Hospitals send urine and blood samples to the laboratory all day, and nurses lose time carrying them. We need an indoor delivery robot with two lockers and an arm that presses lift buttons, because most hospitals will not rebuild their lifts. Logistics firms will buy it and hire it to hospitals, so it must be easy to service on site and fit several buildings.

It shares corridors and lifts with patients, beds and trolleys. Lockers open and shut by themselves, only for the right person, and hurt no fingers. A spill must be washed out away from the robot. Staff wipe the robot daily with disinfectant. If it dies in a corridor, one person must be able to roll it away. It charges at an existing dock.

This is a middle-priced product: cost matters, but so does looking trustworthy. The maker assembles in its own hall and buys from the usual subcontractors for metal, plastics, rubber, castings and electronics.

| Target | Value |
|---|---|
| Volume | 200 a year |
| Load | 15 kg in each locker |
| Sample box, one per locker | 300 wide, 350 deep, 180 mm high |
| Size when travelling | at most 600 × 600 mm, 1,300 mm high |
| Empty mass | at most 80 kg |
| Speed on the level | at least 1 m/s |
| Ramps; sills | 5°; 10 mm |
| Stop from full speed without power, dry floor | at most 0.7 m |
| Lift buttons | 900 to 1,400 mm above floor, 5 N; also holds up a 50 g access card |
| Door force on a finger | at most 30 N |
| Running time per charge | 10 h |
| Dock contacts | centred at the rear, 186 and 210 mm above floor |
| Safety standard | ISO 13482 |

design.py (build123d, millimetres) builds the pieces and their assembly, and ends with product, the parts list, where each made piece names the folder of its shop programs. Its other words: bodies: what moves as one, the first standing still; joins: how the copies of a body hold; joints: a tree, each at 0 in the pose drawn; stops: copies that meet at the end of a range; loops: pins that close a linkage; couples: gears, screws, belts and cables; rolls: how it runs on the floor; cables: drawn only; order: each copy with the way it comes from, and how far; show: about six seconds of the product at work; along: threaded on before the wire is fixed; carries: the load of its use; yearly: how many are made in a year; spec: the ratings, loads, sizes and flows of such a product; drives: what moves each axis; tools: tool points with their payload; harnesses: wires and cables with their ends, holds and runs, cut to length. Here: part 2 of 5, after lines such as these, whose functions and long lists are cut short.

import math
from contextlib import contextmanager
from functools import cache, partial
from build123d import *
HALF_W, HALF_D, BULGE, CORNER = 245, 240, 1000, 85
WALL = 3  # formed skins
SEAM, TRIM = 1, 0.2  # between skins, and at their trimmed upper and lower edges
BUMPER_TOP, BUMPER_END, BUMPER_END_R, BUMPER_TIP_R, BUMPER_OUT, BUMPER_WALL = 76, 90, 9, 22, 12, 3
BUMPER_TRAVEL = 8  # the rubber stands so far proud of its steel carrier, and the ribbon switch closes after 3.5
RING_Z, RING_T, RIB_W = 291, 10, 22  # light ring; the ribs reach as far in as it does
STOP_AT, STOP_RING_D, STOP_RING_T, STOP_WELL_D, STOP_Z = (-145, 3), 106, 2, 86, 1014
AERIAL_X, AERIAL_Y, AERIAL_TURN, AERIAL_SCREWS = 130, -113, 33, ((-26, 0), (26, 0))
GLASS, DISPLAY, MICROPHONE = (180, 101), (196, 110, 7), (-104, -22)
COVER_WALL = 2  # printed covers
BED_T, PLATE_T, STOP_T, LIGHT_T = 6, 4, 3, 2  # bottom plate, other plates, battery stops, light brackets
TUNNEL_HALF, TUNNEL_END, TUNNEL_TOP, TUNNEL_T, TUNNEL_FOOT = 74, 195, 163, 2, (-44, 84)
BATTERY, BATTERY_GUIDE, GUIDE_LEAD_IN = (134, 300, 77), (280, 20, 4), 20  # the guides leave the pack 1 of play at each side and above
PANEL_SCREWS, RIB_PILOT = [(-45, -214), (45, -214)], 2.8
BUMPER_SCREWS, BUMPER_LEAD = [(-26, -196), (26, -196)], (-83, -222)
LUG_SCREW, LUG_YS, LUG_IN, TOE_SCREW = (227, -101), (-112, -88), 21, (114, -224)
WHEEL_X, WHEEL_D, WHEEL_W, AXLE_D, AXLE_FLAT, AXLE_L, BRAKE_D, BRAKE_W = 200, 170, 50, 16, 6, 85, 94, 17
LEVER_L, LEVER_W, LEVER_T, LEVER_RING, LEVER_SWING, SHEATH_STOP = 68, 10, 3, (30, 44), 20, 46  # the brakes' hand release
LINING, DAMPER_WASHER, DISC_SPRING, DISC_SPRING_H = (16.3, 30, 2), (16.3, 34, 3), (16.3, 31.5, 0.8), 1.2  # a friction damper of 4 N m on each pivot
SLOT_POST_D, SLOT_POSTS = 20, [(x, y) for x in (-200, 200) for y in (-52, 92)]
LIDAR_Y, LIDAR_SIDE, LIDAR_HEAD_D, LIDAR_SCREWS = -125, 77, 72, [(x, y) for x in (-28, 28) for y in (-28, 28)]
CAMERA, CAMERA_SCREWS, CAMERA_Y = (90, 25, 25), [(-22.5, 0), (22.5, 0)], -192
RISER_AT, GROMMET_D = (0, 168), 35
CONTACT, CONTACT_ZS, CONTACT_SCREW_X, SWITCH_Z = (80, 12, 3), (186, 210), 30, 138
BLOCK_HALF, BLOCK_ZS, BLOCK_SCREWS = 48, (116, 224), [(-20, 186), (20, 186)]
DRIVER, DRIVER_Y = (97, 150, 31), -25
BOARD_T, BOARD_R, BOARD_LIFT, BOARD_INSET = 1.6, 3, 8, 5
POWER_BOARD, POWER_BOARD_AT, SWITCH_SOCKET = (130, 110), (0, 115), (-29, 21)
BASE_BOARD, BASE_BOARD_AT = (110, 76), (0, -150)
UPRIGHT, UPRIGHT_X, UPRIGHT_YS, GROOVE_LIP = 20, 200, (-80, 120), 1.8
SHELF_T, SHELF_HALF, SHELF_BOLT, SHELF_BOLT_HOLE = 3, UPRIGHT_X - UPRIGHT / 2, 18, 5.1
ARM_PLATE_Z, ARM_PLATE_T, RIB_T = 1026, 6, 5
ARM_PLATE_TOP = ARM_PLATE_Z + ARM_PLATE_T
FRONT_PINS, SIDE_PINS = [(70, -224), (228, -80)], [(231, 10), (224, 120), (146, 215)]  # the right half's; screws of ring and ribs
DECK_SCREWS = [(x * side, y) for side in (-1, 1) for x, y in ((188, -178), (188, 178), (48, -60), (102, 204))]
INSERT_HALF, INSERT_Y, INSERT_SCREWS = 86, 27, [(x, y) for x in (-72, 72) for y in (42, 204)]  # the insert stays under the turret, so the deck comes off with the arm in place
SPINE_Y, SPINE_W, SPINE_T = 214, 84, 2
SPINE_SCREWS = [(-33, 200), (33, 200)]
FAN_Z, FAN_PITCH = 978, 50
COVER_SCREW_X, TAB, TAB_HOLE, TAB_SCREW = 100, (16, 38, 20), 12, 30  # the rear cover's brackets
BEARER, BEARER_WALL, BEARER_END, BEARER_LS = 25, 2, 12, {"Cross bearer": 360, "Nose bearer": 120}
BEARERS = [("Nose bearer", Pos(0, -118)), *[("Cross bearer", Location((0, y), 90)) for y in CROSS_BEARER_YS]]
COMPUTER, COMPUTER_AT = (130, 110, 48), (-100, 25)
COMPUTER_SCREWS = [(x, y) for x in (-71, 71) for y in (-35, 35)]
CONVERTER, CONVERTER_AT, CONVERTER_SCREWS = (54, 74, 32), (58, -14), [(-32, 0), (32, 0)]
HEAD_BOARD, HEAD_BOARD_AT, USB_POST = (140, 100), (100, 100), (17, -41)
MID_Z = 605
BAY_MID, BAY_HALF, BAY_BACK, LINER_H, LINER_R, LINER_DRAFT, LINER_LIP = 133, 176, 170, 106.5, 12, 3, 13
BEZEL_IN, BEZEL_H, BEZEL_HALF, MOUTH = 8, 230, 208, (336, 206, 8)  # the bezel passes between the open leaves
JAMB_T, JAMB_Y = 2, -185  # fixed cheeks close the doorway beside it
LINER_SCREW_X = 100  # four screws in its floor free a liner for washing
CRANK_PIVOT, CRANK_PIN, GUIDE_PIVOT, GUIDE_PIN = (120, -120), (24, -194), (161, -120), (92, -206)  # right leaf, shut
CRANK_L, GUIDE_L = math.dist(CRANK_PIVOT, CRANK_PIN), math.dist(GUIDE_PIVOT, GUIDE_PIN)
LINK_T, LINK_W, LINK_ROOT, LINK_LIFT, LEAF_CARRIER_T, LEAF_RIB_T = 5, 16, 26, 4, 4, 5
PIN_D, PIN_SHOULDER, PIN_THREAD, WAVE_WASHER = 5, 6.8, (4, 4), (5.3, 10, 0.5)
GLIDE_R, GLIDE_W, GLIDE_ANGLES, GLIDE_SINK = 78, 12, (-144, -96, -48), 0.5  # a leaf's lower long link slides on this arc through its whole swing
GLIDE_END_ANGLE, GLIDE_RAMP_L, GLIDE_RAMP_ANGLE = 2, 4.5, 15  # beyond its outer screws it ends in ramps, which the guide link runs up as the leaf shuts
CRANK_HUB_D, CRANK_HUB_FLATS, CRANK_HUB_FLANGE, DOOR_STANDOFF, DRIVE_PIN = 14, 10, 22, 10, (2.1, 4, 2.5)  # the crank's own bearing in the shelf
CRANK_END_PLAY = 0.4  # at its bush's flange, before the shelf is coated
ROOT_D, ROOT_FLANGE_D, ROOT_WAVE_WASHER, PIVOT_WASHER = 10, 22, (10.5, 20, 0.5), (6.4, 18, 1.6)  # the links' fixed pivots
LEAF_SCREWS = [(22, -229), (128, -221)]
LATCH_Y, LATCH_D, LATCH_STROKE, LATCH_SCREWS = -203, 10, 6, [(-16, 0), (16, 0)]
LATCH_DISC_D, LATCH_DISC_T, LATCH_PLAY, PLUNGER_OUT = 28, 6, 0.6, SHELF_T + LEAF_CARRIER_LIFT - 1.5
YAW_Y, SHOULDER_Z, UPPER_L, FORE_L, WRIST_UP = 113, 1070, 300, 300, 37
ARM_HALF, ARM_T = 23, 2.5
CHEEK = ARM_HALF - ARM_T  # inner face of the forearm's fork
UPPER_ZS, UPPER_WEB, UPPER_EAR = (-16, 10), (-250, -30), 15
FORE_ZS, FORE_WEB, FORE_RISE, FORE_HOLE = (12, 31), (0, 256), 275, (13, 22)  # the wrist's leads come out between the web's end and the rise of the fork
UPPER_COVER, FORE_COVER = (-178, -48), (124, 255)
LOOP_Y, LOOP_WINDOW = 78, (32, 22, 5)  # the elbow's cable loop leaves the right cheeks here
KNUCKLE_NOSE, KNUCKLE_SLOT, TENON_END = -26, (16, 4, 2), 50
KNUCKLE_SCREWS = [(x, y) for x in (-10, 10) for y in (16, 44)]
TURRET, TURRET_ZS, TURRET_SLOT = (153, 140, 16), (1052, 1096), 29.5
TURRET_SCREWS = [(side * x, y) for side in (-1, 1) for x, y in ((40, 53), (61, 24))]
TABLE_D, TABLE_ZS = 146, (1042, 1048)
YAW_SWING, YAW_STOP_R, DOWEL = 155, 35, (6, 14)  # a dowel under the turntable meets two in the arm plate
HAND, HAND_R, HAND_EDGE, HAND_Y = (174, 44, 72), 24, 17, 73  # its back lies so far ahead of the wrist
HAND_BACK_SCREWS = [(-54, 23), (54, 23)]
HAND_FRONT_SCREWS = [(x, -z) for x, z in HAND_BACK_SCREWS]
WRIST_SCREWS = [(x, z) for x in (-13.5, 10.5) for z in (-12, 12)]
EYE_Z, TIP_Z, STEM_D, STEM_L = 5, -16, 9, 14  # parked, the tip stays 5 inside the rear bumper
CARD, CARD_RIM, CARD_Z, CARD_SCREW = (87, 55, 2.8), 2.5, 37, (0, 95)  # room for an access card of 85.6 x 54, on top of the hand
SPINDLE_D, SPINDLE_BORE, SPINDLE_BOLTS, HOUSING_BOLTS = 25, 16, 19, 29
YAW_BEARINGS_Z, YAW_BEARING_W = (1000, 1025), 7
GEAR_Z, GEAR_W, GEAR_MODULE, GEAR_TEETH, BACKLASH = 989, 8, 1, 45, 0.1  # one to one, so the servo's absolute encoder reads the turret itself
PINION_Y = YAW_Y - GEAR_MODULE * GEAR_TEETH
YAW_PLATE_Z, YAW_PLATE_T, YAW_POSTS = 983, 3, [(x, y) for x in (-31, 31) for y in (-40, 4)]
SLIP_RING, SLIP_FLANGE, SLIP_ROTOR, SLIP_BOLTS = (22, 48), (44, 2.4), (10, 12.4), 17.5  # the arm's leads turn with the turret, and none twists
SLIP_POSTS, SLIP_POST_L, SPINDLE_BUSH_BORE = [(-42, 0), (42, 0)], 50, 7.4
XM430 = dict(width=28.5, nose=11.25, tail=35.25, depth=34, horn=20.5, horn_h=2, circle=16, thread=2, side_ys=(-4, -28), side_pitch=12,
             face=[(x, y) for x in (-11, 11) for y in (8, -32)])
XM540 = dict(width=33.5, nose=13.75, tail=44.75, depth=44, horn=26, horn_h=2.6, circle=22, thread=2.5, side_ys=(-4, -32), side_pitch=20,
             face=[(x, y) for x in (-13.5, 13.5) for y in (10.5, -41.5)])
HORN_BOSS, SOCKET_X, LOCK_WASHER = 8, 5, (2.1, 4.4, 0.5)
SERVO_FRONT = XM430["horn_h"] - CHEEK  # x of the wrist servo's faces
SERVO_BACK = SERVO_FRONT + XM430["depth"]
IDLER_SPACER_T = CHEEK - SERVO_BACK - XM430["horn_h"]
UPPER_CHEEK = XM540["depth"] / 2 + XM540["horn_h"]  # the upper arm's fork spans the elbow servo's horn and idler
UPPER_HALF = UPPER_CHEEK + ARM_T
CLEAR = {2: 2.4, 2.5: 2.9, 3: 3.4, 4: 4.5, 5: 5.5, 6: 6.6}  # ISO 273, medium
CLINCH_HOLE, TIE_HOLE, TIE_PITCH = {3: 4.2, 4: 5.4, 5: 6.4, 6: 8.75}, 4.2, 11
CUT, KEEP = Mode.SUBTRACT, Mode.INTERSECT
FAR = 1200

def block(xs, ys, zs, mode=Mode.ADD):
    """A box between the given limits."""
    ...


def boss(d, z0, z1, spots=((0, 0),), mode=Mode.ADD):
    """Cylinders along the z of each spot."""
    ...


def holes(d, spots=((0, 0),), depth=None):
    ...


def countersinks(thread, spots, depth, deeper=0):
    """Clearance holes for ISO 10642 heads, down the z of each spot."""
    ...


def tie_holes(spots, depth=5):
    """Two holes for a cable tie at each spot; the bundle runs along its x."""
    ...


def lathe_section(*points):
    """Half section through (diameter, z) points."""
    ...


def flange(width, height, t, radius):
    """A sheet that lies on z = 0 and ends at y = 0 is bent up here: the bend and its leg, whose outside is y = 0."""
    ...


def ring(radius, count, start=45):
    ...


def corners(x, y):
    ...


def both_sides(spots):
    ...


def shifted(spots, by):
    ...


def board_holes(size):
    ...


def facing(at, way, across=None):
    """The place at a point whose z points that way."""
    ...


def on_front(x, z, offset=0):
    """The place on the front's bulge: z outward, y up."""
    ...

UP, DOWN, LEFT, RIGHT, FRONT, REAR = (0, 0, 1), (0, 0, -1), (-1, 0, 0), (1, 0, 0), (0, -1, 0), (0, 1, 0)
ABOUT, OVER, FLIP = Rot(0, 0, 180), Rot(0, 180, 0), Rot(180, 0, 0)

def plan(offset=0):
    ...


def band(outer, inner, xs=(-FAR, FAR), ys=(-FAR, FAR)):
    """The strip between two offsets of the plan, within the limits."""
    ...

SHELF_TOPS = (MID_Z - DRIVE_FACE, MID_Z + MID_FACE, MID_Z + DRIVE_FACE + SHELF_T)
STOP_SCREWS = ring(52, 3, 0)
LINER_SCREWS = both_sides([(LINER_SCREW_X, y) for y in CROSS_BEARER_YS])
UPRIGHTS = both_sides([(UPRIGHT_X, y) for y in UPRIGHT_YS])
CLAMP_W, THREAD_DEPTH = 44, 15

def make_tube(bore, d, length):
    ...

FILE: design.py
def make_bumper_carrier():
    with BuildPart() as carrier:
        with BuildSketch():
            add(band(BUMPER_OUT - BUMPER_TRAVEL, -6, ys=(-FAR, -BUMPER_END)))
            for xs in ((-FAR, 0), (0, FAR)):
                add(band(0, -LUG_IN, xs, (LUG_YS[0], -BUMPER_END)))
            Polygon((80, -184), (-80, -184), (-110, -214), (-134, -224), (0, -HALF_D - 20), (134, -224), (110, -214), align=None)  # clear of the castors' sweep
            add(plan(BUMPER_OUT - BUMPER_TRAVEL), mode=KEEP)
            with Locations((BUMPER_LEAD[0], BUMPER_LEAD[1] - 9)):  # the switch's lead lies here
                SlotCenterToCenter(18, 5, rotation=90, mode=CUT)
        extrude(amount=PLATE_T)
        holes(CLEAR[5], BUMPER_SCREWS)
        holes(CLEAR[4], both_sides([LUG_SCREW, TOE_SCREW]))
        holes(11, PANEL_SCREWS)
    return carrier.part


BLOCK_FACE = HALF_D - 1
CONTACT_SLEEVE = (3.2, 4.5, 3)  # keeps the nylon out of the clamped joint
CONTACT_SCREWS = [facing((x, BLOCK_FACE + CONTACT[2], z), REAR) for z in CONTACT_ZS for x in (-CONTACT_SCREW_X, CONTACT_SCREW_X)]


def make_contact_block():
    """Stands on the tunnel's roof at z = 0."""
    low, high = (z - TUNNEL_TOP for z in BLOCK_ZS)
    heel = BLOCK_SCREWS[0][1] - 8
    with BuildPart() as holder:
        with BuildSketch(Plane.XZ.offset(-BLOCK_FACE)), Locations((0, (low + high) / 2)):
            RectangleRounded(2 * BLOCK_HALF, high - low, 6)
        extrude(amount=3)
        block((-28, 28), (heel, BLOCK_FACE), (0, 5))
        with BuildSketch(Plane.YZ.offset(-13), Plane.YZ.offset(10)):
            Polygon((heel, 0), (BLOCK_FACE, 0), (BLOCK_FACE, high - 2), align=None)
        extrude(amount=3)
        block((-14.25, 14.25), (0, FAR), (SWITCH_Z - TUNNEL_TOP - 11, SWITCH_Z - TUNNEL_TOP + 11), CUT)
        holes(CONTACT_SLEEVE[1] + 0.2, [Pos(0, 0, -TUNNEL_TOP) * spot for spot in CONTACT_SCREWS])
        holes(CLEAR[4], BLOCK_SCREWS)
    return holder.part


def make_charging_contact():
    with BuildPart() as strip:
        with BuildSketch():
            SlotOverall(*CONTACT[:2])
        extrude(amount=CONTACT[2])
        countersinks(3, [(x, 0, CONTACT[2]) for x in (-CONTACT_SCREW_X, CONTACT_SCREW_X)], CONTACT[2])
    return strip.part


def make_board(size):
    with BuildPart() as board:
        with BuildSketch():
            RectangleRounded(*size, BOARD_R)
        extrude(amount=BOARD_T)
        holes(3.2, board_holes(size))
    return board.part


def make_power_board():
    with BuildPart() as board:
        add(make_board(POWER_BOARD))
        holes(3, shifted(both_sides([(6.17, -6.025)]), SWITCH_SOCKET))  # pegs of a Mega-Fit socket
    return board.part


def make_base_board():
    return make_board(BASE_BOARD)


def make_head_board():
    return make_board(HEAD_BOARD)


# ======== Cabinet frame

FRAME_H = ARM_PLATE_Z - RING_Z
SPINE_LANES, SPINE_TIE_ZS = (-26, 0, 26), range(356, 900, 134)
SHELF_TIES = {"link": (50, -64, 0), "front": (66, -158, 0), "side": (146, -100, 90), "feed": (150, -25, 90), "rear": (150, 30, 90), "back": (124, 122, 90)}
SHELF_BOLT_ZS = (SHELF_TOPS[0] - SHELF_BOLT, *[top - SHELF_T + SHELF_BOLT for top in SHELF_TOPS[1:]])  # the lower shelf's flanges hang down
GLIDE_SCREWS = [(GLIDE_R * math.cos(angle), GLIDE_R * math.sin(angle)) for angle in map(math.radians, GLIDE_ANGLES)]
GLIDES = [Pos(CRANK_PIVOT), Pos(-CRANK_PIVOT[0], CRANK_PIVOT[1]) * Rot(0, 0, -180 - 2 * GLIDE_ANGLES[1])]
TABS = [ABOUT * on_front(x, 0, -WALL) * Rot(-90, 0, 180) for x in (-COVER_SCREW_X, COVER_SCREW_X)]
PLATE_TIES = {name: facing((*at, ARM_PLATE_Z), DOWN, along) for name, at, along in (
    ("stop", (-62, 3), RIGHT), ("drop", (24, 3), RIGHT), ("side", (-170, 90), REAR), ("rear", (-90, 172), RIGHT), ("middle", (0, 176), RIGHT), ("over", (90, 180), RIGHT))}
YAW_STOP_ANGLE = YAW_SWING + 2 * math.degrees(math.asin(DOWEL[0] / 2 / YAW_STOP_R))
YAW_STOPS = [Pos(0, YAW_Y) * Rot(0, 0, way * YAW_STOP_ANGLE) * Pos(0, YAW_STOP_R) for way in (-1, 1)]
DOOR_SERVOS = {side: Pos(side * CRANK_PIVOT[0], CRANK_PIVOT[1]) * FLIP for side in (-1, 1)}


def make_cabinet_floor():
    with BuildPart() as floor:
        extrude(plan(-7), PLATE_T)
        holes(CLEAR[6], SLOT_POSTS)
        holes(CLEAR[5], UPRIGHTS)
        holes(4, both_sides(FRONT_PINS + SIDE_PINS))
        holes(CLEAR[4], SPINE_SCREWS)
        holes(12, both_sides([CRANK_PIN, GUIDE_PIN]))  # the driver's way to the lower leaves' pins
        holes(LIDAR_HEAD_D + 6, [(0, LIDAR_Y)])
        holes(GROMMET_D, [RISER_AT])
    return floor.part


def upright_section():
    """20 x 20 profile with four T-slots of size 5."""
    lip = UPRIGHT / 2 - GROOVE_LIP
    with BuildSketch() as section:
        RectangleRounded(UPRIGHT, UPRIGHT, 1.5)
        with PolarLocations(0, 4):
            Polygon((11, -2.5), (11, 2.5), (lip, 2.5), (lip, 5.5), (6.6, 5.5), (3.9, 2.8), (3.9, -2.8), (6.6, -5.5), (lip, -5.5), (lip, -2.5), align=None, mode=CUT)
        Circle(2.1, mode=CUT)
    return section.sketch


def make_upright():
    with BuildPart() as upright:
        extrude(upright_section(), FRAME_H)
        holes(5, [(0, 0, 0), (0, 0, FRAME_H)], THREAD_DEPTH)
        holes(SHELF_BOLT_HOLE, [facing((0, 0, z - RING_Z), RIGHT) for z in SHELF_BOLT_ZS])
    return upright.part


def make_jamb():
    """Lies on a front upright under the shelves' bolts; y is from the middle shelf."""
    with BuildPart() as jamb:
        with BuildSketch() as outline:
            with Locations((UPRIGHT_YS[0], 0)):
                Rectangle(UPRIGHT, SHELF_BOLT_ZS[2] - SHELF_BOLT_ZS[0] + 16)
            with Locations((JAMB_Y, -BAY_MID), (JAMB_Y, BAY_MID)):
                Rectangle(UPRIGHT_YS[0] - JAMB_Y, BEZEL_H, align=(Align.MIN, Align.CENTER))
            fillet(outline.vertices(), 4)
        extrude(amount=JAMB_T)
        holes(CLEAR[5], [(UPRIGHT_YS[0], z - MID_Z) for z in SHELF_BOLT_ZS])
    return jamb.part


def bearer_pilots(length):
    return [(0, end * (length / 2 - BEARER_END)) for end in (-1, 1)]


BEARER_SCREWS = [tuple((at * Pos(spot)).position)[:2] for piece, at in BEARERS for spot in bearer_pilots(BEARER_LS[piece])]
MODULE_NUTS = shifted(COMPUTER_SCREWS, COMPUTER_AT) + shifted(CONVERTER_SCREWS, CONVERTER_AT)


def make_bearer(length, liner_screws=()):
    with BuildPart() as bearer:
        with BuildSketch(Plane.XZ), Locations((0, BEARER / 2)):
            Rectangle(BEARER, BEARER)
            offset(amount=-BEARER_WALL, mode=CUT)
        extrude(amount=length / 2, both=True)
        holes(3.4, bearer_pilots(length), 3)
        for y in liner_screws:
            holes(5, [(0, y)])
    return bearer.part


def make_cross_bearer():
    return make_bearer(BEARER_LS["Cross bearer"], (-LINER_SCREW_X, LINER_SCREW_X))


def shelf_blank():
    """What all shelves share; the flanges stand up."""
    radius, ys = 4, (UPRIGHT_YS[0] - 14, UPRIGHT_YS[1] + 14)
    flat = SHELF_HALF - radius - SHELF_T
    with BuildSketch() as outline:
        add(band(-20, None, (3 - flat, flat - 3)))
        add(band(0, None, (-flat, flat), ys))
        with Locations((0, HALF_D)):  # the spine and its harnesses pass here
            RectangleRounded(SPINE_W + 8, 176, 12, mode=CUT)
    extrude(outline.sketch, SHELF_T)
    with Locations((0, sum(ys) / 2)), PolarLocations(0, 2), Locations(Pos(SHELF_HALF, 0) * Rot(0, 0, -90)):
        add(flange(ys[1] - ys[0], SHELF_BOLT + 10, SHELF_T, radius))
    holes(CLINCH_HOLE[5], [facing((0, y, SHELF_BOLT), RIGHT) for y in UPRIGHT_YS])
    holes(CLEAR[4], BEARER_SCREWS)
    holes(3, [tab * Pos(0, -TAB_SCREW) for tab in TABS] + [glide * Pos(spot) for glide in GLIDES for spot in GLIDE_SCREWS])
    holes(CLINCH_HOLE[4], LINER_SCREWS)


def make_middle_shelf():
    with BuildPart() as shelf:
        shelf_blank()
        holes(ROOT_BORE, both_sides([CRANK_PIVOT, GUIDE_PIVOT]))
    return shelf.part


def make_drive_shelf():
    with BuildPart() as shelf:
        shelf_blank()
        holes(CRANK_HUB_D + 2, DOOR_SERVOS.values())  # bushes, H7
        holes(2.7, [servo * Pos(spot) for servo in DOOR_SERVOS.values() for spot in XM430["face"]])
        holes(11, both_sides([CRANK_PIN, GUIDE_PIN]) + [(0, LATCH_Y)])
        holes(3, shifted(LATCH_SCREWS, (0, LATCH_Y)) + shifted(board_holes(HEAD_BOARD), HEAD_BOARD_AT))
        holes(CLINCH_HOLE[4], MODULE_NUTS)
        holes(CLINCH_HOLE[6], both_sides([GUIDE_PIVOT]))
        tie_holes([Location((side * x, y), angle) for side in (-1, 1) for x, y, angle in SHELF_TIES.values()])
    return shelf.part


def make_arm_plate():
    with BuildPart() as plate:
        with BuildSketch():
            add(plan(-6))
            with Locations(*both_sides([(AERIAL_X, AERIAL_Y)])):  # hand holes
                RectangleRounded(116, 96, 30, mode=CUT)
            with Locations((135, 70)):
                RectangleRounded(100, 180, 30, mode=CUT)
        extrude(amount=ARM_PLATE_T)
        holes(HOUSING_PILOT, [(0, YAW_Y)])
        holes(STOP_WELL_D + 2 * COVER_WALL + 1, [STOP_AT])
        holes(CLEAR[5], UPRIGHTS + shifted(ring(HOUSING_BOLTS, 4), (0, YAW_Y)))
        holes(CLEAR[4], SPINE_SCREWS)
        holes(4, both_sides(FRONT_PINS + SIDE_PINS) + shifted(STOP_SCREWS, STOP_AT) + shifted(YAW_POSTS, (0, PINION_Y)) + shifted(SLIP_POSTS, (0, YAW_Y)))
        holes(3, DECK_SCREWS + INSERT_SCREWS)
        holes(DOWEL[0], YAW_STOPS)  # H7
        tie_holes([Pos(0, 0, -ARM_PLATE_Z) * tie for tie in PLATE_TIES.values()], ARM_PLATE_T)
    return plate.part


FAN = facing((0, SPINE_Y - SPINE_T, FAN_Z), FRONT, UP)
FAN_SCREWS = [FAN * Pos(spot) for spot in corners(FAN_PITCH / 2, FAN_PITCH / 2)]


def spine_tie(x, z):
    return facing((x, SPINE_Y - SPINE_T, z), FRONT, UP)


def make_cable_spine():
    foot, bend = Pos(0, 0, -RING_Z), 2 * SPINE_T
    with BuildPart() as spine:
        block((-SPINE_W / 2, SPINE_W / 2), (SPINE_Y - SPINE_T, SPINE_Y), (bend, FRAME_H - bend))
        with Locations(facing((0, SPINE_Y, 0), FRONT, LEFT), facing((0, SPINE_Y, FRAME_H), FRONT, RIGHT)):
            add(flange(SPINE_W, 22, SPINE_T, SPINE_T))
        holes(CLINCH_HOLE[4], SPINE_SCREWS)
        holes(57, [foot * FAN], 5)
        holes(CLINCH_HOLE[4], [foot * spot for spot in FAN_SCREWS], 5)
        tie_holes([foot * spine_tie(x, z) for x in SPINE_LANES for z in SPINE_TIE_ZS])
    return spine.part


def make_cover_bracket():
    width, foot, height, t = *TAB, LIGHT_T
    with BuildPart() as bracket:
        block((-width / 2, width / 2), (-foot, -2 * t), (0, t))
        add(flange(width, height, t, t))
        holes(CLEAR[3], [(0, -TAB_SCREW)])
        holes(CLINCH_HOLE[4], [facing((0, 0, TAB_HOLE), REAR)])
    return bracket.part


SLIP_SCREWS = ring(SLIP_BOLTS, 3, 0)


def make_slip_ring_plate():
    with BuildPart() as plate:
        with BuildSketch():
            SlotOverall(2 * SLIP_POSTS[1][0] + 18, SLIP_FLANGE[0])
        extrude(amount=LIGHT_T)
        holes(SLIP_RING[0] + 0.5)
        holes(3, SLIP_SCREWS)
        holes(CLEAR[4], SLIP_POSTS)
    return plate.part


# ======== Door linkage


def hub_flats(play=0):
    with BuildSketch() as section:
        Circle((CRANK_HUB_D + play) / 2)
        Rectangle(FAR, CRANK_HUB_FLATS + play, mode=KEEP)
    return section.sketch


def make_link(length, driven=False):
    """Tapers from its root to the leaf's pin."""
    slope = math.asin((LINK_ROOT - LINK_W) / 2 / length)
    edge = [(x + d / 2 * math.sin(slope), d / 2 * math.cos(slope)) for x, d in ((length, LINK_W), (0, LINK_ROOT))]
    with BuildPart() as link:
        with BuildSketch():
            Polygon(*edge, *[(x, -y) for x, y in edge[::-1]], align=None)
            Circle(LINK_ROOT / 2)
            with Locations((length, 0)):
                Circle(LINK_W / 2)
        extrude(amount=LINK_T)
        holes(PIN_D + 2, [(length, 0)])  # bush, H7
        if driven:
            extrude(hub_flats(0.1), LINK_T, mode=CUT)
        else:
            holes(ROOT_D + 2)  # bush, H7
    return link.part


ROOT_BORE, ROOT_SEAT = 6.2, LINK_LIFT - 1
ROOT_TOP = ROOT_SEAT + PIN_SHOULDER
ROOT_OUTLINE = [(ROOT_D - 0.6, ROOT_TOP), (ROOT_D - 0.04, ROOT_TOP - 0.3), (ROOT_D - 0.04, ROOT_SEAT), (ROOT_FLANGE_D, ROOT_SEAT), (ROOT_FLANGE_D, 0)]


def make_pivot_post():
    """An M6 screw through it clamps its flange to the shelf."""
    with BuildPart() as post:
        revolve(lathe_section((ROOT_BORE, ROOT_TOP), *ROOT_OUTLINE, (ROOT_BORE, 0)), Axis.Z)
    return post.part


def make_door_crank():
    return make_link(CRANK_L, driven=True)


def make_idler_link():
    return make_link(CRANK_L)


def make_guide_link():
    return make_link(GUIDE_L)


# Heights from the shelf's face on the links' side
DOOR_HORN_Z = XM430["horn_h"] - DOOR_STANDOFF - SHELF_T
HUB_FOOT, HUB_COLLAR, HUB_TOP = DOOR_HORN_Z + 0.6, -SHELF_T - 1 - CRANK_END_PLAY, LINK_LIFT + LINK_T - 0.3
HUB_OUTLINE = [(CRANK_HUB_D - 1, HUB_TOP), (CRANK_HUB_D - 0.02, HUB_TOP - 0.5), (CRANK_HUB_D - 0.02, HUB_COLLAR), (CRANK_HUB_FLANGE, HUB_COLLAR), (CRANK_HUB_FLANGE, HUB_FOOT)]
PIN_SOCKET, BOSS_SOCKET = (DRIVE_PIN[1] + 0.1, 4.5), (HORN_BOSS + 0.5, 2)


def make_crank_hub():
    """The shelf takes its tilt and thrust. Four pins on the servo's horn slide in its sockets, and bring it torque only."""
    with BuildPart() as hub:
        revolve(lathe_section((0, HUB_TOP), *HUB_OUTLINE, (0, HUB_FOOT)), Axis.Z)
        for side in (-1, 1):
            block((-FAR, FAR), (side * CRANK_HUB_FLATS / 2, side * FAR), (LINK_LIFT, FAR), CUT)
        holes(6)
        for (d, depth), spots in ((PIN_SOCKET, horn_screws(XM430)), (BOSS_SOCKET, [(0, 0)])):
            boss(d, HUB_FOOT, HUB_FOOT + depth, spots, CUT)
    return hub.part


THRUST_RING = (CRANK_HUB_D + 0.5, CRANK_HUB_FLANGE, LINK_LIFT)


def make_thrust_ring():
    return make_tube(*THRUST_RING)


GLIDE_ENDS = [Rot(0, 0, angle + way * GLIDE_END_ANGLE) * Pos(GLIDE_R, 0) * Rot(0, 0, way * 90) for angle, way in ((GLIDE_ANGLES[0], -1), (GLIDE_ANGLES[-1], 1))]
GLIDE_RAMPS = [end * Pos(GLIDE_W / 2 - GLIDE_RAMP_L, 0, LINK_LIFT) * Rot(0, GLIDE_RAMP_ANGLE, 0) for end in GLIDE_ENDS]


def glide_blank():
    with BuildPart() as blank:
        with BuildSketch():
            with BuildLine(mode=Mode.PRIVATE) as middle:
                ThreePointArc(GLIDE_ENDS[0].position, GLIDE_SCREWS[1], GLIDE_ENDS[1].position)
            SlotArc(middle.edge(), GLIDE_W)
        extrude(amount=LINK_LIFT)
        countersinks(3, [(x, y, LINK_LIFT) for x, y in GLIDE_SCREWS], LINK_LIFT, GLIDE_SINK)
    return blank.part


def make_glide():
    """Its screws' heads lie under the face that the links slide on."""
    with BuildPart() as glide:
        add(glide_blank())
        with Locations(*GLIDE_RAMPS):
            Box(GLIDE_W, 2 * GLIDE_W, LINK_LIFT, align=(Align.MIN, Align.CENTER, Align.MIN), mode=CUT)
    return glide.part


def make_idler_spacer():
    with BuildPart() as spacer:
        boss(XM430["horn"] + 0.3, 0, IDLER_SPACER_T)
        holes(HORN_BOSS + 0.3)
        holes(2.2, horn_screws(XM430))
    return spacer.part


def make_leaf_carrier():
    with BuildPart() as carrier:
        with BuildSketch() as outline:
            Polygon((SEAM, -220), (17, -HALF_D), (150, -HALF_D), (150, -213), (100, -194), (30, -183), (SEAM, -183), align=None)  # its corner clears the astragal
            fillet(outline.vertices().sort_by(Axis.Y)[3:], 5)
            add(plan(-WALL - 1), mode=KEEP)
            with Locations((0, LATCH_Y)):  # hooks round half of the latch disc
                Circle(LATCH_DISC_D / 2 + LATCH_PLAY, mode=CUT)
        extrude(amount=LEAF_CARRIER_T)
        holes(4, [CRANK_PIN, GUIDE_PIN])
        holes(3, LEAF_SCREWS)
    return carrier.part


LATCH_DISC = [(LATCH_DISC_D - 3, LATCH_DISC_T), (LATCH_DISC_D, LATCH_DISC_T - 1.5), (LATCH_DISC_D, 0)]


def make_latch_disc():
    """Sits on the plunger's end, and holds both leaves."""
    with BuildPart() as disc:
        revolve(lathe_section((0, LATCH_DISC_T), *LATCH_DISC, (0, 0)), Axis.Z)
        countersinks(4, [(0, 0, LATCH_DISC_T)], LATCH_DISC_T)
    return disc.part


def make_leaf_rib():
    with BuildPart() as rib:
        extrude(band(-WALL, -17, (9, FAR), (-FAR, -178)), LEAF_RIB_T)
        holes(3.6, LEAF_SCREWS)
    return rib.part


# ======== Arm: pieces are drawn about the axis that carries them, as they lie when the arm is parked

SHOULDER_SERVOS = {side: facing((side * (UPPER_HALF + XM540["horn_h"]), 0, 0), (-side, 0, 0), (0, 0, side)) for side in (-1, 1)}
ELBOW_SERVO = facing((XM540["depth"] / 2, 0, 0), RIGHT, UP)
WRIST_SERVO = facing((SERVO_FRONT, 0, 0), LEFT, DOWN)


def horn_screws(servo):
    return ring(servo["circle"] / 2, 4)

def side_screws(servo, side):
    """The four tapped holes in a servo's side, z outward."""
    return [facing((side * servo["width"] / 2, y, (way * servo["side_pitch"] - servo["depth"]) / 2), (side, 0, 0)) for y in servo["side_ys"] for way in (-1, 1)]


def gear_outline(teeth):
    """Involute teeth of 20 degrees, the first on +x."""
    pitch, pressure = GEAR_MODULE * teeth / 2, math.radians(20)
    base, tip, root = pitch * math.cos(pressure), pitch + GEAR_MODULE, pitch - 1.25 * GEAR_MODULE

    def flank(radius, tooth, side):
        roll = math.acos(min(base / radius, 1))
        half = (math.pi * GEAR_MODULE / 2 - BACKLASH) / (2 * pitch) + math.tan(pressure) - pressure - math.tan(roll) + roll
        angle = 2 * math.pi * tooth / teeth + side * half
        return radius * math.cos(angle), radius * math.sin(angle)

    with BuildSketch() as outline:
        with BuildLine():
            for tooth in range(teeth):
                for side in (-1, 1):
                    ThreePointArc(*[flank(radius, tooth, side) for radius in (root, pitch, tip)])
                Line(flank(tip, tooth, -1), flank(tip, tooth, 1))
                Line(flank(root, tooth, 1), flank(root, tooth + 1, -1))
        make_face()
    return outline.sketch


PINION_HUB = GEAR_Z - YAW_PLATE_Z - XM540["horn_h"]


def make_yaw_pinion():
    with BuildPart() as pinion:
        extrude(gear_outline(GEAR_TEETH), GEAR_W)
        boss(XM540["horn"] + 1, -PINION_HUB, 0)
        holes(HORN_BOSS + 0.1)
        holes(2.7, horn_screws(XM540))
    return pinion.part


KEY_W, KEY_L, KEY_DEPTH, KEYWAY_TO = 4, 10, 2.5, SPINDLE_D / 2 + 1.8  # DIN 6885
HUB_D, PILOT_D, SPINDLE_END_D = 28.5, 24, SPINDLE_D - 0.05
SPINDLE_SEAT = SPINDLE_D - 0.01  # 6805, g5: the inner rings slide on
YAW_SPACER = (SPINDLE_D + 0.1, HUB_D, YAW_BEARINGS_Z[1] - YAW_BEARINGS_Z[0] - YAW_BEARING_W)


def make_yaw_spacer():
    """As long as the housing's land, so the nut clamps the inner rings and not the balls."""
    return make_tube(*YAW_SPACER)


def make_yaw_gear():
    with BuildPart() as gear:
        extrude(gear_outline(GEAR_TEETH), GEAR_W)
        boss(HUB_D, GEAR_W, YAW_BEARINGS_Z[0] - GEAR_Z)
        holes(SPINDLE_D)
        block((0, KEYWAY_TO), (-KEY_W / 2, KEY_W / 2), (0, 2 * GEAR_W), CUT)
    return gear.part


# Turned outlines as (diameter, z), from the end that is turned first
SPINDLE_FOOT, SPINDLE_THREAD, SPINDLE_NECK, SPINDLE_FLANGE_D = GEAR_Z - 8 - ARM_PLATE_TOP, 9, 4, 48
SPINDLE_FACE = TABLE_ZS[0] - ARM_PLATE_TOP
SPINDLE_SHANK = [(23, SPINDLE_FOOT), (SPINDLE_END_D, SPINDLE_FOOT + 1), (SPINDLE_END_D, YAW_BEARINGS_Z[0] - ARM_PLATE_TOP), (SPINDLE_SEAT, YAW_BEARINGS_Z[0] - ARM_PLATE_TOP + 0.3), (SPINDLE_SEAT, 0),
                 (HUB_D, 0), (HUB_D, SPINDLE_NECK), (SPINDLE_FLANGE_D, SPINDLE_NECK), (SPINDLE_FLANGE_D, SPINDLE_FACE)]
SPINDLE_PILOT = [(PILOT_D - 1, SPINDLE_FACE + 3), (PILOT_D - 0.04, SPINDLE_FACE + 2.5), (PILOT_D - 0.04, SPINDLE_FACE)]
KEY_Z = GEAR_Z + 5.5 - ARM_PLATE_TOP


def make_yaw_spindle():
    """Its shoulder stands on the upper bearing at z = 0."""
    with BuildPart() as spindle:
        revolve(lathe_section(*SPINDLE_SHANK, *SPINDLE_PILOT[::-1], (SPINDLE_BORE + 2, SPINDLE_FACE + 3), (SPINDLE_BORE, SPINDLE_FACE + 2),
                              (SPINDLE_BORE, SPINDLE_FOOT + 1), (SPINDLE_BORE + 2, SPINDLE_FOOT)), Axis.Z)
        with BuildSketch(Plane.YZ.offset(SPINDLE_D / 2 - KEY_DEPTH)), Locations((0, KEY_Z)):
            SlotOverall(KEY_L, KEY_W, rotation=90)
        extrude(amount=KEY_W, mode=CUT)
        holes(4, ring(SPINDLE_BOLTS, 4))
    return spindle.part


HOUSING_H, HOUSING_FACE, HOUSING_FLANGE_D, HOUSING_PILOT = ARM_PLATE_TOP - YAW_BEARINGS_Z[0], ARM_PLATE_Z - YAW_BEARINGS_Z[0], 70, 46
HOUSING_BARREL = [(45, 0), (46, 0.5), (46, HOUSING_FACE - 6), (HOUSING_FLANGE_D, HOUSING_FACE - 6), (HOUSING_FLANGE_D, HOUSING_FACE)]
HOUSING_SPIGOT = [(45, HOUSING_H), (HOUSING_PILOT - 0.3, HOUSING_H - 0.4), (HOUSING_PILOT - 0.3, HOUSING_FACE)]
BEARING_SEAT = [(38, 0), (36.98, 0.5), (36.98, YAW_BEARING_W), (34, YAW_BEARING_W)]  # 6805, N7


def make_yaw_housing():
    with BuildPart() as housing:
        revolve(lathe_section(*HOUSING_BARREL, *HOUSING_SPIGOT[::-1], *[(d, HOUSING_H - z) for d, z in BEARING_SEAT], *BEARING_SEAT[::-1]), Axis.Z)
        holes(5, ring(HOUSING_BOLTS, 4))
    return housing.part


def make_yaw_plate():
    with BuildPart() as plate:
        with BuildSketch(), Locations((0, -14)):
            RectangleRounded(76, 68, 6)
        extrude(amount=YAW_PLATE_T)
        holes(XM540["horn"] + 2)
        holes(2.7, XM540["face"])
        holes(CLEAR[4], YAW_POSTS)
    return plate.part


SHOULDER_SERVO_SCREWS = [tuple((at * spot).position)[:2] for side, at in SHOULDER_SERVOS.items() for spot in side_screws(XM540, -side)]
TABLE_TIES = {side: Pos(side * 12, -30) * Rot(0, 0, -side * 62) for side in (-1, 1)}


def make_turntable():
    pad_top = SHOULDER_Z - XM540["width"] / 2 - TABLE_ZS[0]
    with BuildPart() as table:
        with BuildSketch(), Locations(*both_sides([(52, -16)])):
            RectangleRounded(36, 50, 5)
        extrude(amount=pad_top)
        boss(TABLE_D, 0, pad_top, mode=KEEP)
        boss(TABLE_D, 0, TABLE_ZS[1] - TABLE_ZS[0])
        holes(PILOT_D)
        holes(CLEAR[4], ring(SPINDLE_BOLTS, 4))
        holes(CLEAR[2.5], SHOULDER_SERVO_SCREWS)
        holes(3, TURRET_SCREWS)
        holes(DOWEL[0], [(0, YAW_STOP_R)])  # H7
        tie_holes(TABLE_TIES.values(), 8)
    return table.part


def make_turret_cover():
    height, floor = TURRET_ZS[1] - TURRET_ZS[0], TABLE_ZS[1] - TURRET_ZS[0]
    axis, back = SHOULDER_Z - TURRET_ZS[0], TURRET[1] / 2
    with BuildPart() as room:
        with BuildSketch():
            RectangleRounded(TURRET[0] - 2 * COVER_WALL, TURRET[1] - 2 * COVER_WALL, TURRET[2] - COVER_WALL)
            Rectangle(2 * (TURRET_SLOT + COVER_WALL), FAR, mode=CUT)
        extrude(amount=height - COVER_WALL)
    with BuildPart() as cover:
        with BuildSketch():
            RectangleRounded(*TURRET)
        extrude(amount=height)
        fillet(cover.edges().group_by(Axis.Z)[-1], 3)
        add(room.part, mode=CUT)
        block((-TURRET_SLOT, TURRET_SLOT), (-FAR, back - 4), (0, height), CUT)
        block((-TURRET_SLOT, TURRET_SLOT), (0, FAR), (axis + 4, height), CUT)
        walls = (-TURRET_SLOT - 4, TURRET_SLOT + 4)
        block(walls, (-XM540["tail"] - 1, XM540["nose"] + 1), (0, axis + XM540["width"] / 2 + 1), CUT)  # servos
        block(walls, (4 - back, 0), (0, 8), CUT)  # their leads
        boss(10, floor, height - 1, TURRET_SCREWS)
        boss(6.5, floor + 3, height, TURRET_SCREWS, CUT)
        holes(CLEAR[3], TURRET_SCREWS)
    return cover.part


def channel_web(half, ys, z, way):
    """The web of a link with its two bends; the legs go on along way."""
    with BuildPart() as web:
        with BuildSketch(Plane.XZ.offset(-ys[1])), Locations((0, z + way * half)):
            RectangleRounded(2 * half, 2 * half, 2 * ARM_T)
            RectangleRounded(2 * (half - ARM_T), 2 * (half - ARM_T), ARM_T, mode=CUT)
        extrude(amount=ys[1] - ys[0])
        block((-FAR, FAR), ys, (z, z + way * 2 * ARM_T), KEEP)
    return web.part


def fork_holes(servo, y, z):
    """Both cheeks take the bolt circle that a servo's horn and idler share."""
    axis = facing((0, y, z), RIGHT, UP)
    holes(HORN_BOSS + 0.2, [axis])
    holes(servo["thread"] + 0.2, [axis * Pos(spot) for spot in horn_screws(servo)])


def loop_window(elbow_y):
    """Half of it lies in each link's right cheek, so the harness is laid in with its plugs on."""
    with BuildPart() as window:
        with BuildSketch(Plane.YZ), Locations((elbow_y + LOOP_Y, UPPER_ZS[1])):
            RectangleRounded(*LOOP_WINDOW)
        extrude(amount=2 * UPPER_HALF)
    return window.part


def cover_screws(ys):
    return [(-8, ys[0] + 14), (-8, ys[1] - 14)]


UPPER_TIES = [Pos(x, y, UPPER_ZS[0] + ARM_T) * Rot(0, 0, turn) for x, y, turn in ((4, -100, 90), (7, -194, 105))]
FORE_TIES = [Pos(x, y, FORE_ZS[1] - ARM_T) * Rot(0, 0, turn) * FLIP for x, y, turn in ((5, 104, 105), (5, 222, 82))]
UPPER_LOOP_TIE, FORE_LOOP_TIE = facing((UPPER_HALF, 42 - UPPER_L, -1), RIGHT, REAR) * Rot(0, 0, 10), facing((ARM_HALF, 56, 15), RIGHT, REAR)


def make_upper_arm():
    low, high = UPPER_ZS
    edge, end = low + 2 * ARM_T, -UPPER_L
    with BuildPart() as arm:
        with BuildSketch(Plane.YZ.offset(-UPPER_HALF), Plane.YZ.offset(UPPER_CHEEK)) as cheek:
            Polygon((0, high), (end - 17, high), (end - 25, low), (UPPER_WEB[0] - 3, low), (UPPER_WEB[0] - 3, edge), (0, edge), align=None)
            fillet(cheek.vertices().sort_by(Axis.X)[:2], 5)
            with Locations((0, 0), (end, 0)):
                Circle(UPPER_EAR)
            with Locations((UPPER_WEB[0] - 1.5, edge), (UPPER_WEB[1] + 1.5, edge)):  # bend reliefs
                SlotOverall(6, 3, rotation=90, mode=CUT)
        extrude(amount=ARM_T)
        add(channel_web(UPPER_HALF, UPPER_WEB, low, 1))
        fork_holes(XM540, 0, 0)
        fork_holes(XM540, end, 0)
        block((0, FAR), (end - HORN_BOSS / 2 - 0.1, end + HORN_BOSS / 2 + 0.1), (0, FAR), CUT)  # the elbow horn's boss comes down here
        add(loop_window(end), mode=CUT)
        holes(2.5, cover_screws(UPPER_COVER))
        tie_holes([*UPPER_TIES, UPPER_LOOP_TIE])
    return arm.part


def make_forearm():
    low, high = FORE_ZS
    edge, ear, servo = high - 2 * ARM_T, 11, (XM540["tail"] + 1, XM540["width"] / 2 + 0.5)
    with BuildPart() as arm:
        with BuildSketch(Plane.YZ.offset(-ARM_HALF), Plane.YZ.offset(CHEEK)):
            Polygon((FORE_WEB[0], servo[1]), servo, (servo[0] + 6, low), (FORE_L - 20, low), (FORE_L + 6, WRIST_UP - 9), (FORE_L - 8, WRIST_UP + 7),
                    (FORE_RISE, edge), (FORE_WEB[0], edge), align=None)
            with Locations((FORE_L, WRIST_UP)):
                Circle(ear)
            with Locations((FORE_WEB[1] + 1.5, edge)):  # bend relief
                SlotOverall(5, 3, rotation=90, mode=CUT)
        extrude(amount=ARM_T)
        add(channel_web(ARM_HALF, FORE_WEB, high, -1))
        fork_holes(XM430, FORE_L, WRIST_UP)
        holes(3, [facing((0, *FORE_HOLE), RIGHT)])
        add(loop_window(0), mode=CUT)
        countersinks(2.5, [(x, y, high) for x, y in KNUCKLE_SCREWS], ARM_T)
        holes(2.5, cover_screws(FORE_COVER))
        tie_holes([*FORE_TIES, FORE_LOOP_TIE])
    return arm.part


def make_link_cover(cheek, ys, face, web):
    """Closes a link's channel at z = face; two hollow posts reach its web."""
    way = 1 if web > face else -1
    with BuildPart() as cover:
        block((-cheek + 0.3, cheek - 0.3), ys, (face, face + way * 5))
        block((-cheek + 2, cheek - 2), ys, (face + way * 2.5, web), CUT)
        boss(10, face, web, cover_screws(ys))
        boss(6.5, face, web - way * 2.5, cover_screws(ys), CUT)
        holes(CLEAR[2.5], cover_screws(ys))
    return cover.part


def make_upper_arm_cover():
    return make_link_cover(UPPER_CHEEK, UPPER_COVER, UPPER_ZS[1], UPPER_ZS[0] + ARM_T)


def make_forearm_cover():
    return make_link_cover(CHEEK, FORE_COVER, FORE_ZS[0], FORE_ZS[1] - ARM_T)


ELBOW_SCREWS = [ELBOW_SERVO * spot for spot in side_screws(XM540, 1)]
SERVO_TOP_SCREWS = [WRIST_SERVO * spot for spot in side_screws(XM430, -1)]
SERVO_BOTTOM_SCREWS = [WRIST_SERVO * spot for spot in side_screws(XM430, 1)]
TENON_ROOT, TENON_HALF = FORE_WEB[0] - 0.3, CHEEK - ARM_T


def make_elbow_knuckle():
    """Hoods the elbow servo; its tenon joins it to the forearm."""
    top, seat, nose, throat = FORE_ZS[1], XM540["width"] / 2, KNUCKLE_NOSE, -17.5
    with BuildPart() as knuckle:
        with BuildSketch(Plane.YZ):
            with BuildLine():
                FilletPolyline((TENON_ROOT, top), (nose, top), (nose, 0), radius=25)
                FilletPolyline((nose, 0), (nose, UPPER_ZS[0]), (throat, UPPER_ZS[0]), radius=7)
                FilletPolyline((throat, UPPER_ZS[0]), (throat, seat), (TENON_END, seat), radius=6.5)
                Polyline((TENON_END, seat), (TENON_END, top - ARM_T), (TENON_ROOT, top - ARM_T), (TENON_ROOT, top))
            make_face()
        extrude(amount=XM540["depth"] / 2, both=True)
        for side in (-1, 1):
            block((side * TENON_HALF, side * FAR), (TENON_ROOT, FAR), (0, FAR), CUT)
        with BuildSketch(Plane.XZ.offset(-nose)):
            SlotOverall(*KNUCKLE_SLOT[:2])
        extrude(amount=-KNUCKLE_SLOT[2], mode=CUT)
        holes(CLEAR[2.5], ELBOW_SCREWS, 4)
        boss(5, 3, 20, ELBOW_SCREWS, CUT)
        holes(2.5, KNUCKLE_SCREWS)
    return knuckle.part


def make_wrist_bracket():
    xs, half = (SERVO_FRONT, SERVO_BACK), XM430["width"] / 2
    with BuildPart() as bracket:
        block(xs, (0, HAND_Y), (-half - 3, half + 3))
        block(xs, (23, HAND_Y), (half, 22))
        block((-CHEEK + 0.5, CHEEK - 0.5), (20, HAND_Y - 1), (22, 24))
        block(xs, (0, XM430["tail"] + 0.5), (-half, half), CUT)
        block((xs[0] + 2.5, xs[1]), (0, HAND_Y - 10), (-half + 2, half - 2), CUT)  # room for the cables
        block((-6, 6), (0, HAND_Y), (EYE_Z - 8, EYE_Z + 7), CUT)
        holes(CLEAR[2.5], SERVO_TOP_SCREWS + SERVO_BOTTOM_SCREWS, 4)
        boss(5.2, 3, 12, SERVO_TOP_SCREWS, CUT)
        holes(2.3, [facing((x, HAND_Y, z), REAR) for x, z in WRIST_SCREWS], 8.5)
    return bracket.part


@cache
def hand_body(wall):
    """About the hand's middle; it looks along +y."""
    with BuildPart() as body:
        with BuildSketch(Plane.XZ):
            RectangleRounded(HAND[0] - 2 * wall, HAND[2] - 2 * wall, HAND_R - wall)
        extrude(amount=HAND[1] / 2 - wall, both=True)
        fillet(body.edges().filter_by(Plane.XZ), HAND_EDGE - wall)
    return body.part


def along_y(spots):
    return [facing((x, 0, z), REAR) for x, z in spots]


EYE_Y = HAND[1] / 2 - COVER_WALL - 0.5 - CAMERA[2]  # the camera's back
EYE_SCREWS = shifted(CAMERA_SCREWS, (0, EYE_Z))


def card_frame(way):
    """The hand's two halves close round an access card, and a screw at the top holds them together."""
    x, top = CARD[0] / 2, CARD_Z + CARD[1]
    depth = CARD[2] + COVER_WALL if way > 0 else -COVER_WALL
    with BuildPart() as frame:
        block((-x - CARD_RIM, x + CARD_RIM), (0, depth), (CARD_Z - 2, top + CARD_RIM))
        fillet(frame.edges().filter_by(Axis.Y).group_by(Axis.Z)[-1], 4)
        boss(8, 0, depth, along_y([CARD_SCREW]))
        block((CARD_RIM - x, x - CARD_RIM), (-FAR, FAR), (CARD_Z + CARD_RIM, top - CARD_RIM), CUT)
        if way > 0:
            block((-x, x), (-1, CARD[2]), (CARD_Z, top), CUT)
        holes(1.7 if way > 0 else 2.5, along_y([CARD_SCREW]))
    return frame.part


def hand_half(way, screws, pilots, posts=()):
    """The half of the hand toward way, counterbored for its own screws and with pilot holes for those of the other."""
    outside = way * HAND[1] / 2
    with BuildPart() as room:
        add(hand_body(COVER_WALL))
        boss(8, 0, outside, along_y(screws + pilots), CUT)
        for post in along_y(posts):
            boss(9, outside, EYE_Y, [post], CUT)
    with BuildPart() as half:
        add(hand_body(0))
        add(room.part, mode=CUT)
        block((-FAR, FAR), (0, way * FAR), (-FAR, FAR), KEEP)
        holes(2.5, along_y(screws))
        boss(4.8, 3 * way, outside, along_y(screws), CUT)
        holes(1.7, along_y(pilots), 9)
        add(card_frame(way))
    return half.part


def make_hand_back():
    back = -HAND[1] / 2
    with BuildPart() as half:
        add(hand_half(-1, HAND_BACK_SCREWS, HAND_FRONT_SCREWS, EYE_SCREWS))
        holes(CLEAR[3], along_y(EYE_SCREWS + WRIST_SCREWS))
        boss(6.2, back, EYE_Y - 3, along_y(EYE_SCREWS), CUT)
        block((-5, 5), (back, 0), (EYE_Z - 7, EYE_Z + 7), CUT)  # the camera's plug
    return half.part


def make_hand_front():
    front, stem = HAND[1] / 2, along_y([(0, TIP_Z)])
    with BuildPart() as rib:
        add(hand_body(COVER_WALL / 2))
        block((-6, 6), (10, FAR), (-FAR, EYE_Z - CAMERA[1] / 2 - 1), KEEP)
    with BuildPart() as half:
        add(hand_half(1, HAND_FRONT_SCREWS, HAND_BACK_SCREWS))
        add(rib.part)
        boss(STEM_D, front - 1, front + STEM_L, stem)
        boss(STEM_D + 1, front + STEM_L - 3, front + STEM_L, stem)  # barb for the tip
        chamfer(half.edges().sort_by(Axis.Y)[-1], 1.2)
        with BuildSketch(Plane.XZ.offset(-front)), Locations((0, EYE_Z)):
            SlotOverall(CAMERA[0] - 4, CAMERA[1] - 4)
        extrude(amount=2 * COVER_WALL, mode=CUT)
    return half.part


TIP_WALL, TIP_GRIP = 3, 10


def tip_body():
    with BuildPart() as body:
        boss(STEM_D + 2 * TIP_WALL, 0, TIP_GRIP + TIP_WALL)
        fillet(body.edges().sort_by(Axis.Z)[-1], 4)
    return body.part


def make_press_tip():
    with BuildPart() as tip:
        add(tip_body())
        boss(STEM_D - 0.8, 0, TIP_GRIP, mode=CUT)
    return tip.part


# ======== Bought parts

# Sockets of the bought units as (plug, mouth), and the room that each plug takes in its socket
PLUG_ROOM = {"JST EH 4": (12.4, 4.2, 5), "JST PH 3": (8.2, 4.9, 5), "JST VH 2": (8.3, 8.9, 7.5), "Mini-Fit 2x5": (22.6, 10, 9.5), "XT60": (13.7, 5.8, 8.5),
             "USB-A": (12.5, 5.1, 12.5), "USB-C": (8.4, 2.6, 6.6), "SMA": (4.6, 4.6, 4.5)}
BATTERY_PORT = "XT60", facing((54, -BATTERY[1] / 2, 52), FRONT, UP)
DRIVER_PORTS = {name: (plug, facing((*at, DRIVER[2]), UP, row)) for name, plug, at, row in (
    ("supply", "XT60", (-22, 54), RIGHT), ("bus", "JST PH 3", (0, -54), RIGHT), ("left", "Mini-Fit 2x5", (-34, 0), REAR), ("right", "Mini-Fit 2x5", (34, 0), REAR))}
COMPUTER_PORTS = {name: (plug, facing((way[0] * COMPUTER[0] / 2 + abs(way[1]) * along, way[1] * COMPUTER[1] / 2 + way[0] * along, z), way, REAR if way[0] else RIGHT))
                  for name, plug, way, along, z in (
    ("lidar", "USB-A", REAR, 24, 34), ("camera", "USB-A", REAR, -2, 34), ("hand", "USB-A", RIGHT, 38, 12), ("board", "USB-A", RIGHT, -20, 36), ("supply", "JST VH 2", RIGHT, 12, 20),
    ("display", "USB-C", FRONT, 40, 32), ("left", "SMA", FRONT, -40, 32), ("right", "SMA", FRONT, 10, 32))}
LIDAR_PORT = "USB-C", facing((-12, 38.5, 9), REAR, RIGHT)
CAMERA_PORT = "USB-C", facing((0, 0, 0), DOWN, REAR)
DISPLAY_PORT = "USB-C", Pos(-50, -20, -COVER_WALL - DISPLAY[2]) * FLIP
SWITCH_TABS = (0, 10)


def servo_port(servo, side):
    return "JST EH 4", facing((side * SOCKET_X, -servo["tail"], -servo["depth"] / 2), FRONT, UP)


def sockets(*ports):
    for plug, mouth_at in ports:
        with Locations(mouth_at):
            Box(*PLUG_ROOM[plug], align=(Align.CENTER, Align.CENTER, Align.MAX), mode=CUT)


def make_screw(standard, d, length):
    """The head bears on z = 0; a countersunk head's top lies there."""
    point = (0.2 * d, 0.8 * d) if standard == "TAPPING" else (0.76 * d, 0.12 * d)
    shank = [(0, -length), (point[0], -length), (d, point[1] - length)]
    if standard == "ISO10642":
        top, head = 0, [(d, -0.62 * d), (2.24 * d, 0)]
    elif standard == "ISO4762":
        across = {2: 3.8, 2.5: 4.5, 3: 5.5, 4: 7, 5: 8.5, 6: 10}[d]
        top, head = d, [(d, 0), (across, 0), (across, 0.9 * d), (0.9 * across, d)]
    else:
        across, top = {6: 10.5, 8: 14}.get(d, 1.9 * d), (0.83 if standard == "TAPPING" else 0.55) * d
        head = [(d, 0), (across, 0), (across, top - 0.45 * d), (0.8 * across, top - 0.16 * d), (0.5 * across, top)]
    with BuildPart() as screw:
        revolve(lathe_section(*shank, *head, (0, top)), Axis.Z)
        with BuildSketch(Plane.XY.offset(top)):
            RegularPolygon((0.4 if standard == "ISO4762" else 0.31) * d, 6, major_radius=False)
        extrude(amount=-0.35 * d, mode=CUT)
    return screw.part


def make_shoulder_screw(d, length, stud, head):
    """The shoulder's end seats on z = 0; stud and head are (diameter, length)."""
    top, fit_d = length + head[1], d - 0.04
    with BuildPart() as screw:
        revolve(lathe_section((0, -stud[1]), (stud[0], -stud[1]), (stud[0], 0), (fit_d, 0), (fit_d, length), (head[0], length), (head[0], top), (0, top)), Axis.Z)
        with BuildSketch(Plane.XY.offset(top)):
            RegularPolygon(d / 4, 6, major_radius=False)
        extrude(amount=-0.4 * d, mode=CUT)
    return screw.part


def make_nut(d, flats, height):
    with BuildPart() as nut:
        with BuildSketch():
            RegularPolygon(flats / 2, 6, major_radius=False)
        extrude(amount=height)
        holes(d)
    return nut.part


def make_lock_nut(d, flats, hexagon, height):
    with BuildPart() as nut:
        with BuildSketch():
            RegularPolygon(flats / 2, 6, major_radius=False)
        extrude(amount=hexagon)
        boss(0.94 * flats, hexagon, height)
        chamfer(nut.edges().sort_by(Axis.Z)[-1], 0.07 * flats)
        holes(d)
    return nut.part


def make_spindle_nut():
    with BuildPart() as nut:
        revolve(lathe_section((SPINDLE_END_D, 0), (32, 0), (38, 1.7), (38, 7), (SPINDLE_END_D, 7)), Axis.Z)
        with PolarLocations(19, 4):
            Box(4, 5, 14, mode=CUT)
    return nut.part


def make_clinch_nut(d, across, height=2):
    shank = CLINCH_HOLE[d]
    with BuildPart() as nut:
        revolve(lathe_section((d, -0.9), (shank, -0.9), (shank, 0), (across, 0), (across, height), (d, height)), Axis.Z)
    return nut.part


def make_disc_spring():
    """As it stands when fitted."""
    bore, d, t = DISC_SPRING
    with BuildPart() as spring:
        revolve(lathe_section((d - 1, 0), (d, 0), (d, t), (bore + 1, DISC_SPRING_H), (bore, DISC_SPRING_H), (bore, DISC_SPRING_H - t)), Axis.Z)
    return spring.part


def make_standoff(d, flats, length):
    with BuildPart() as standoff:
        with BuildSketch():
            RegularPolygon(flats / 2, 6, major_radius=False)
        extrude(amount=length)
        boss(d, -2 * d, 0)
        holes(d, [(0, 0, length)], 2 * d)
    return standoff.part


def make_bush(bore, length, collar):
    """Its flange seats on z = 0."""
    inside, outside = bore + 0.04, bore + 2.04  # runs on an h8 shaft, pressed into H7
    with BuildPart() as bush:
        revolve(lathe_section((inside, 1 - length), (outside - 0.5, 1 - length), (outside, 1.5 - length), (outside, 0), (collar, 0), (collar, 1), (inside, 1)), Axis.Z)
    return bush.part


def make_outer_ring(bore, d, width):
    with BuildPart() as race:
        boss(d, 0, width)
        chamfer(race.edges().filter_by(GeomType.CIRCLE), 0.3)
        holes(bore)
    return race.part


def make_key():
    with BuildPart() as key:
        with BuildSketch():
            SlotOverall(KEY_L, KEY_W)
        extrude(amount=KEY_W)
    return key.part


def make_grommet():
    body, rim = GROMMET_D - 0.2, PLATE_T + 1.6
    with BuildPart() as grommet:
        revolve(lathe_section((body - 2, -6), (body - 1, -6), (body + 1.2, -0.1), (body, -0.1), (body, PLATE_T), (body + 4, PLATE_T), (body + 4, rim),
                              (body - 4, rim), (body - 5, PLATE_T + 0.8), (body - 2, PLATE_T)), Axis.Z)
        with PolarLocations(0, 3):
            block((-FAR, FAR), (-0.75, 0.75), (-6, PLATE_T - 0.5), CUT)
    return grommet.part


def make_arm_rest():
    with BuildPart() as rest:
        revolve(lathe_section((0, -4), (10.1, -4), (12, 0), (0, 0)), Axis.Z)
    return rest.part


def make_slip_ring_stator():
    """Its flange seats on z = 0."""
    with BuildPart() as stator:
        boss(SLIP_RING[0], -SLIP_RING[1], 0)
        boss(SLIP_FLANGE[0], 0, SLIP_FLANGE[1])
        holes(SLIP_ROTOR[0] + 0.1, depth=SLIP_RING[1] - 3)
        holes(CLEAR[3], SLIP_SCREWS)
    return stator.part


def make_slip_ring_rotor():
    with BuildPart() as rotor:
        boss(SLIP_ROTOR[0], 3.1 - SLIP_RING[1], SLIP_ROTOR[1])
    return rotor.part


def make_spindle_bush():
    """Grips the arm's harness, and covers the spindle's mouth at z = 0."""
    bore, outside = SPINDLE_BUSH_BORE, SPINDLE_BORE + 0.3
    with BuildPart() as bush:
        revolve(lathe_section((bore, -9), (outside - 1, -9), (outside, -8), (outside, 0), (22, 0), (22, 3), (bore + 4, 3), (bore, -1)), Axis.Z)
    return bush.part


def make_servo_case(servo):
    """The horn's side is z = 0, and the tail with its two bus sockets points to -y."""
    with BuildPart() as case:
        block((-servo["width"] / 2, servo["width"] / 2), (-servo["tail"], servo["nose"]), (-servo["depth"], 0))
        fillet(case.edges().filter_by(Axis.Z), 3)
        holes(HORN_BOSS + 0.1, [(0, 0, 0), (0, 0, -servo["depth"])], 6)  # horn and idler
        holes(2.5, side_screws(servo, -1) + side_screws(servo, 1), 3.5)
        holes(2.5, servo["face"], 6)
        sockets(servo_port(servo, -1), servo_port(servo, 1))
    return case.part


def make_servo_horn(servo, pilot=2):
    with BuildPart() as horn:
        boss(servo["horn"], 0.1, servo["horn_h"])
        boss(HORN_BOSS, -5.9, servo["horn_h"] + pilot)
        holes(servo["thread"], horn_screws(servo))
    return horn.part


def make_servo_idler(servo):
    return make_servo_horn(servo, 0)  # disc, bearing and cap as one


def make_dowel():
    with BuildPart() as dowel:
        boss(DOWEL[0] + 0.012, 0, DOWEL[1])  # m6
        chamfer(dowel.edges().filter_by(GeomType.CIRCLE), 0.6)
    return dowel.part


def make_hub_stator():
    """About the wheel's middle, z outward; the axle's flat faces -y."""
    with BuildPart() as stator:
        boss(AXLE_D, -AXLE_L, 19)
        boss(118, -15, 15)
        block((-AXLE_D, AXLE_D), (-AXLE_D, -AXLE_FLAT), (-AXLE_L, -33), CUT)
    return stator.part


BRAKE_FACE = -WHEEL_W / 2 - 0.2
LEVER_Z = BRAKE_FACE - BRAKE_W / 2


def make_hub_brake():
    """Keyed to the axle beside the hub; its leads run in the motor's cable. It has a lug for the release cable's sheath on either hand."""
    with BuildPart() as brake:
        boss(BRAKE_D, BRAKE_FACE - BRAKE_W, BRAKE_FACE)
        chamfer(brake.edges().sort_by(Axis.Z)[0], 2)
        for side in (-1, 1):
            block((side * (SHEATH_STOP - 6), side * SHEATH_STOP), (0, LEVER_L + 5), (LEVER_Z - 5, LEVER_Z + 5))
        holes(2.5, [facing((0, LEVER_L, LEVER_Z), RIGHT)])
        with BuildSketch(Plane.XY.offset(LEVER_Z)):  # the lever's room
            for angle in range(-LEVER_SWING, LEVER_SWING + 1, 10):
                Rectangle(LEVER_W, LEVER_L, angle, (Align.CENTER, Align.MIN))
            Circle(LEVER_RING[1] / 2 + 0.1)
            Circle(LEVER_RING[0] / 2 - 0.05, mode=CUT)
        extrude(amount=LEVER_T / 2 + 0.05, both=True, mode=CUT)
        add(make_hub_stator(), mode=CUT)
    return brake.part


def make_brake_lever():
    """Turned either way, its ring's ramps lift the armature; the brake's springs bring it back."""
    with BuildPart() as lever:
        with BuildSketch():
            Circle(LEVER_RING[1] / 2)
            with Locations((0, LEVER_L / 2)):
                SlotCenterToCenter(LEVER_L, LEVER_W, rotation=90)
        extrude(amount=LEVER_T / 2, both=True)
        holes(LEVER_RING[0])
        holes(4, [(0, LEVER_L)])
    return lever.part
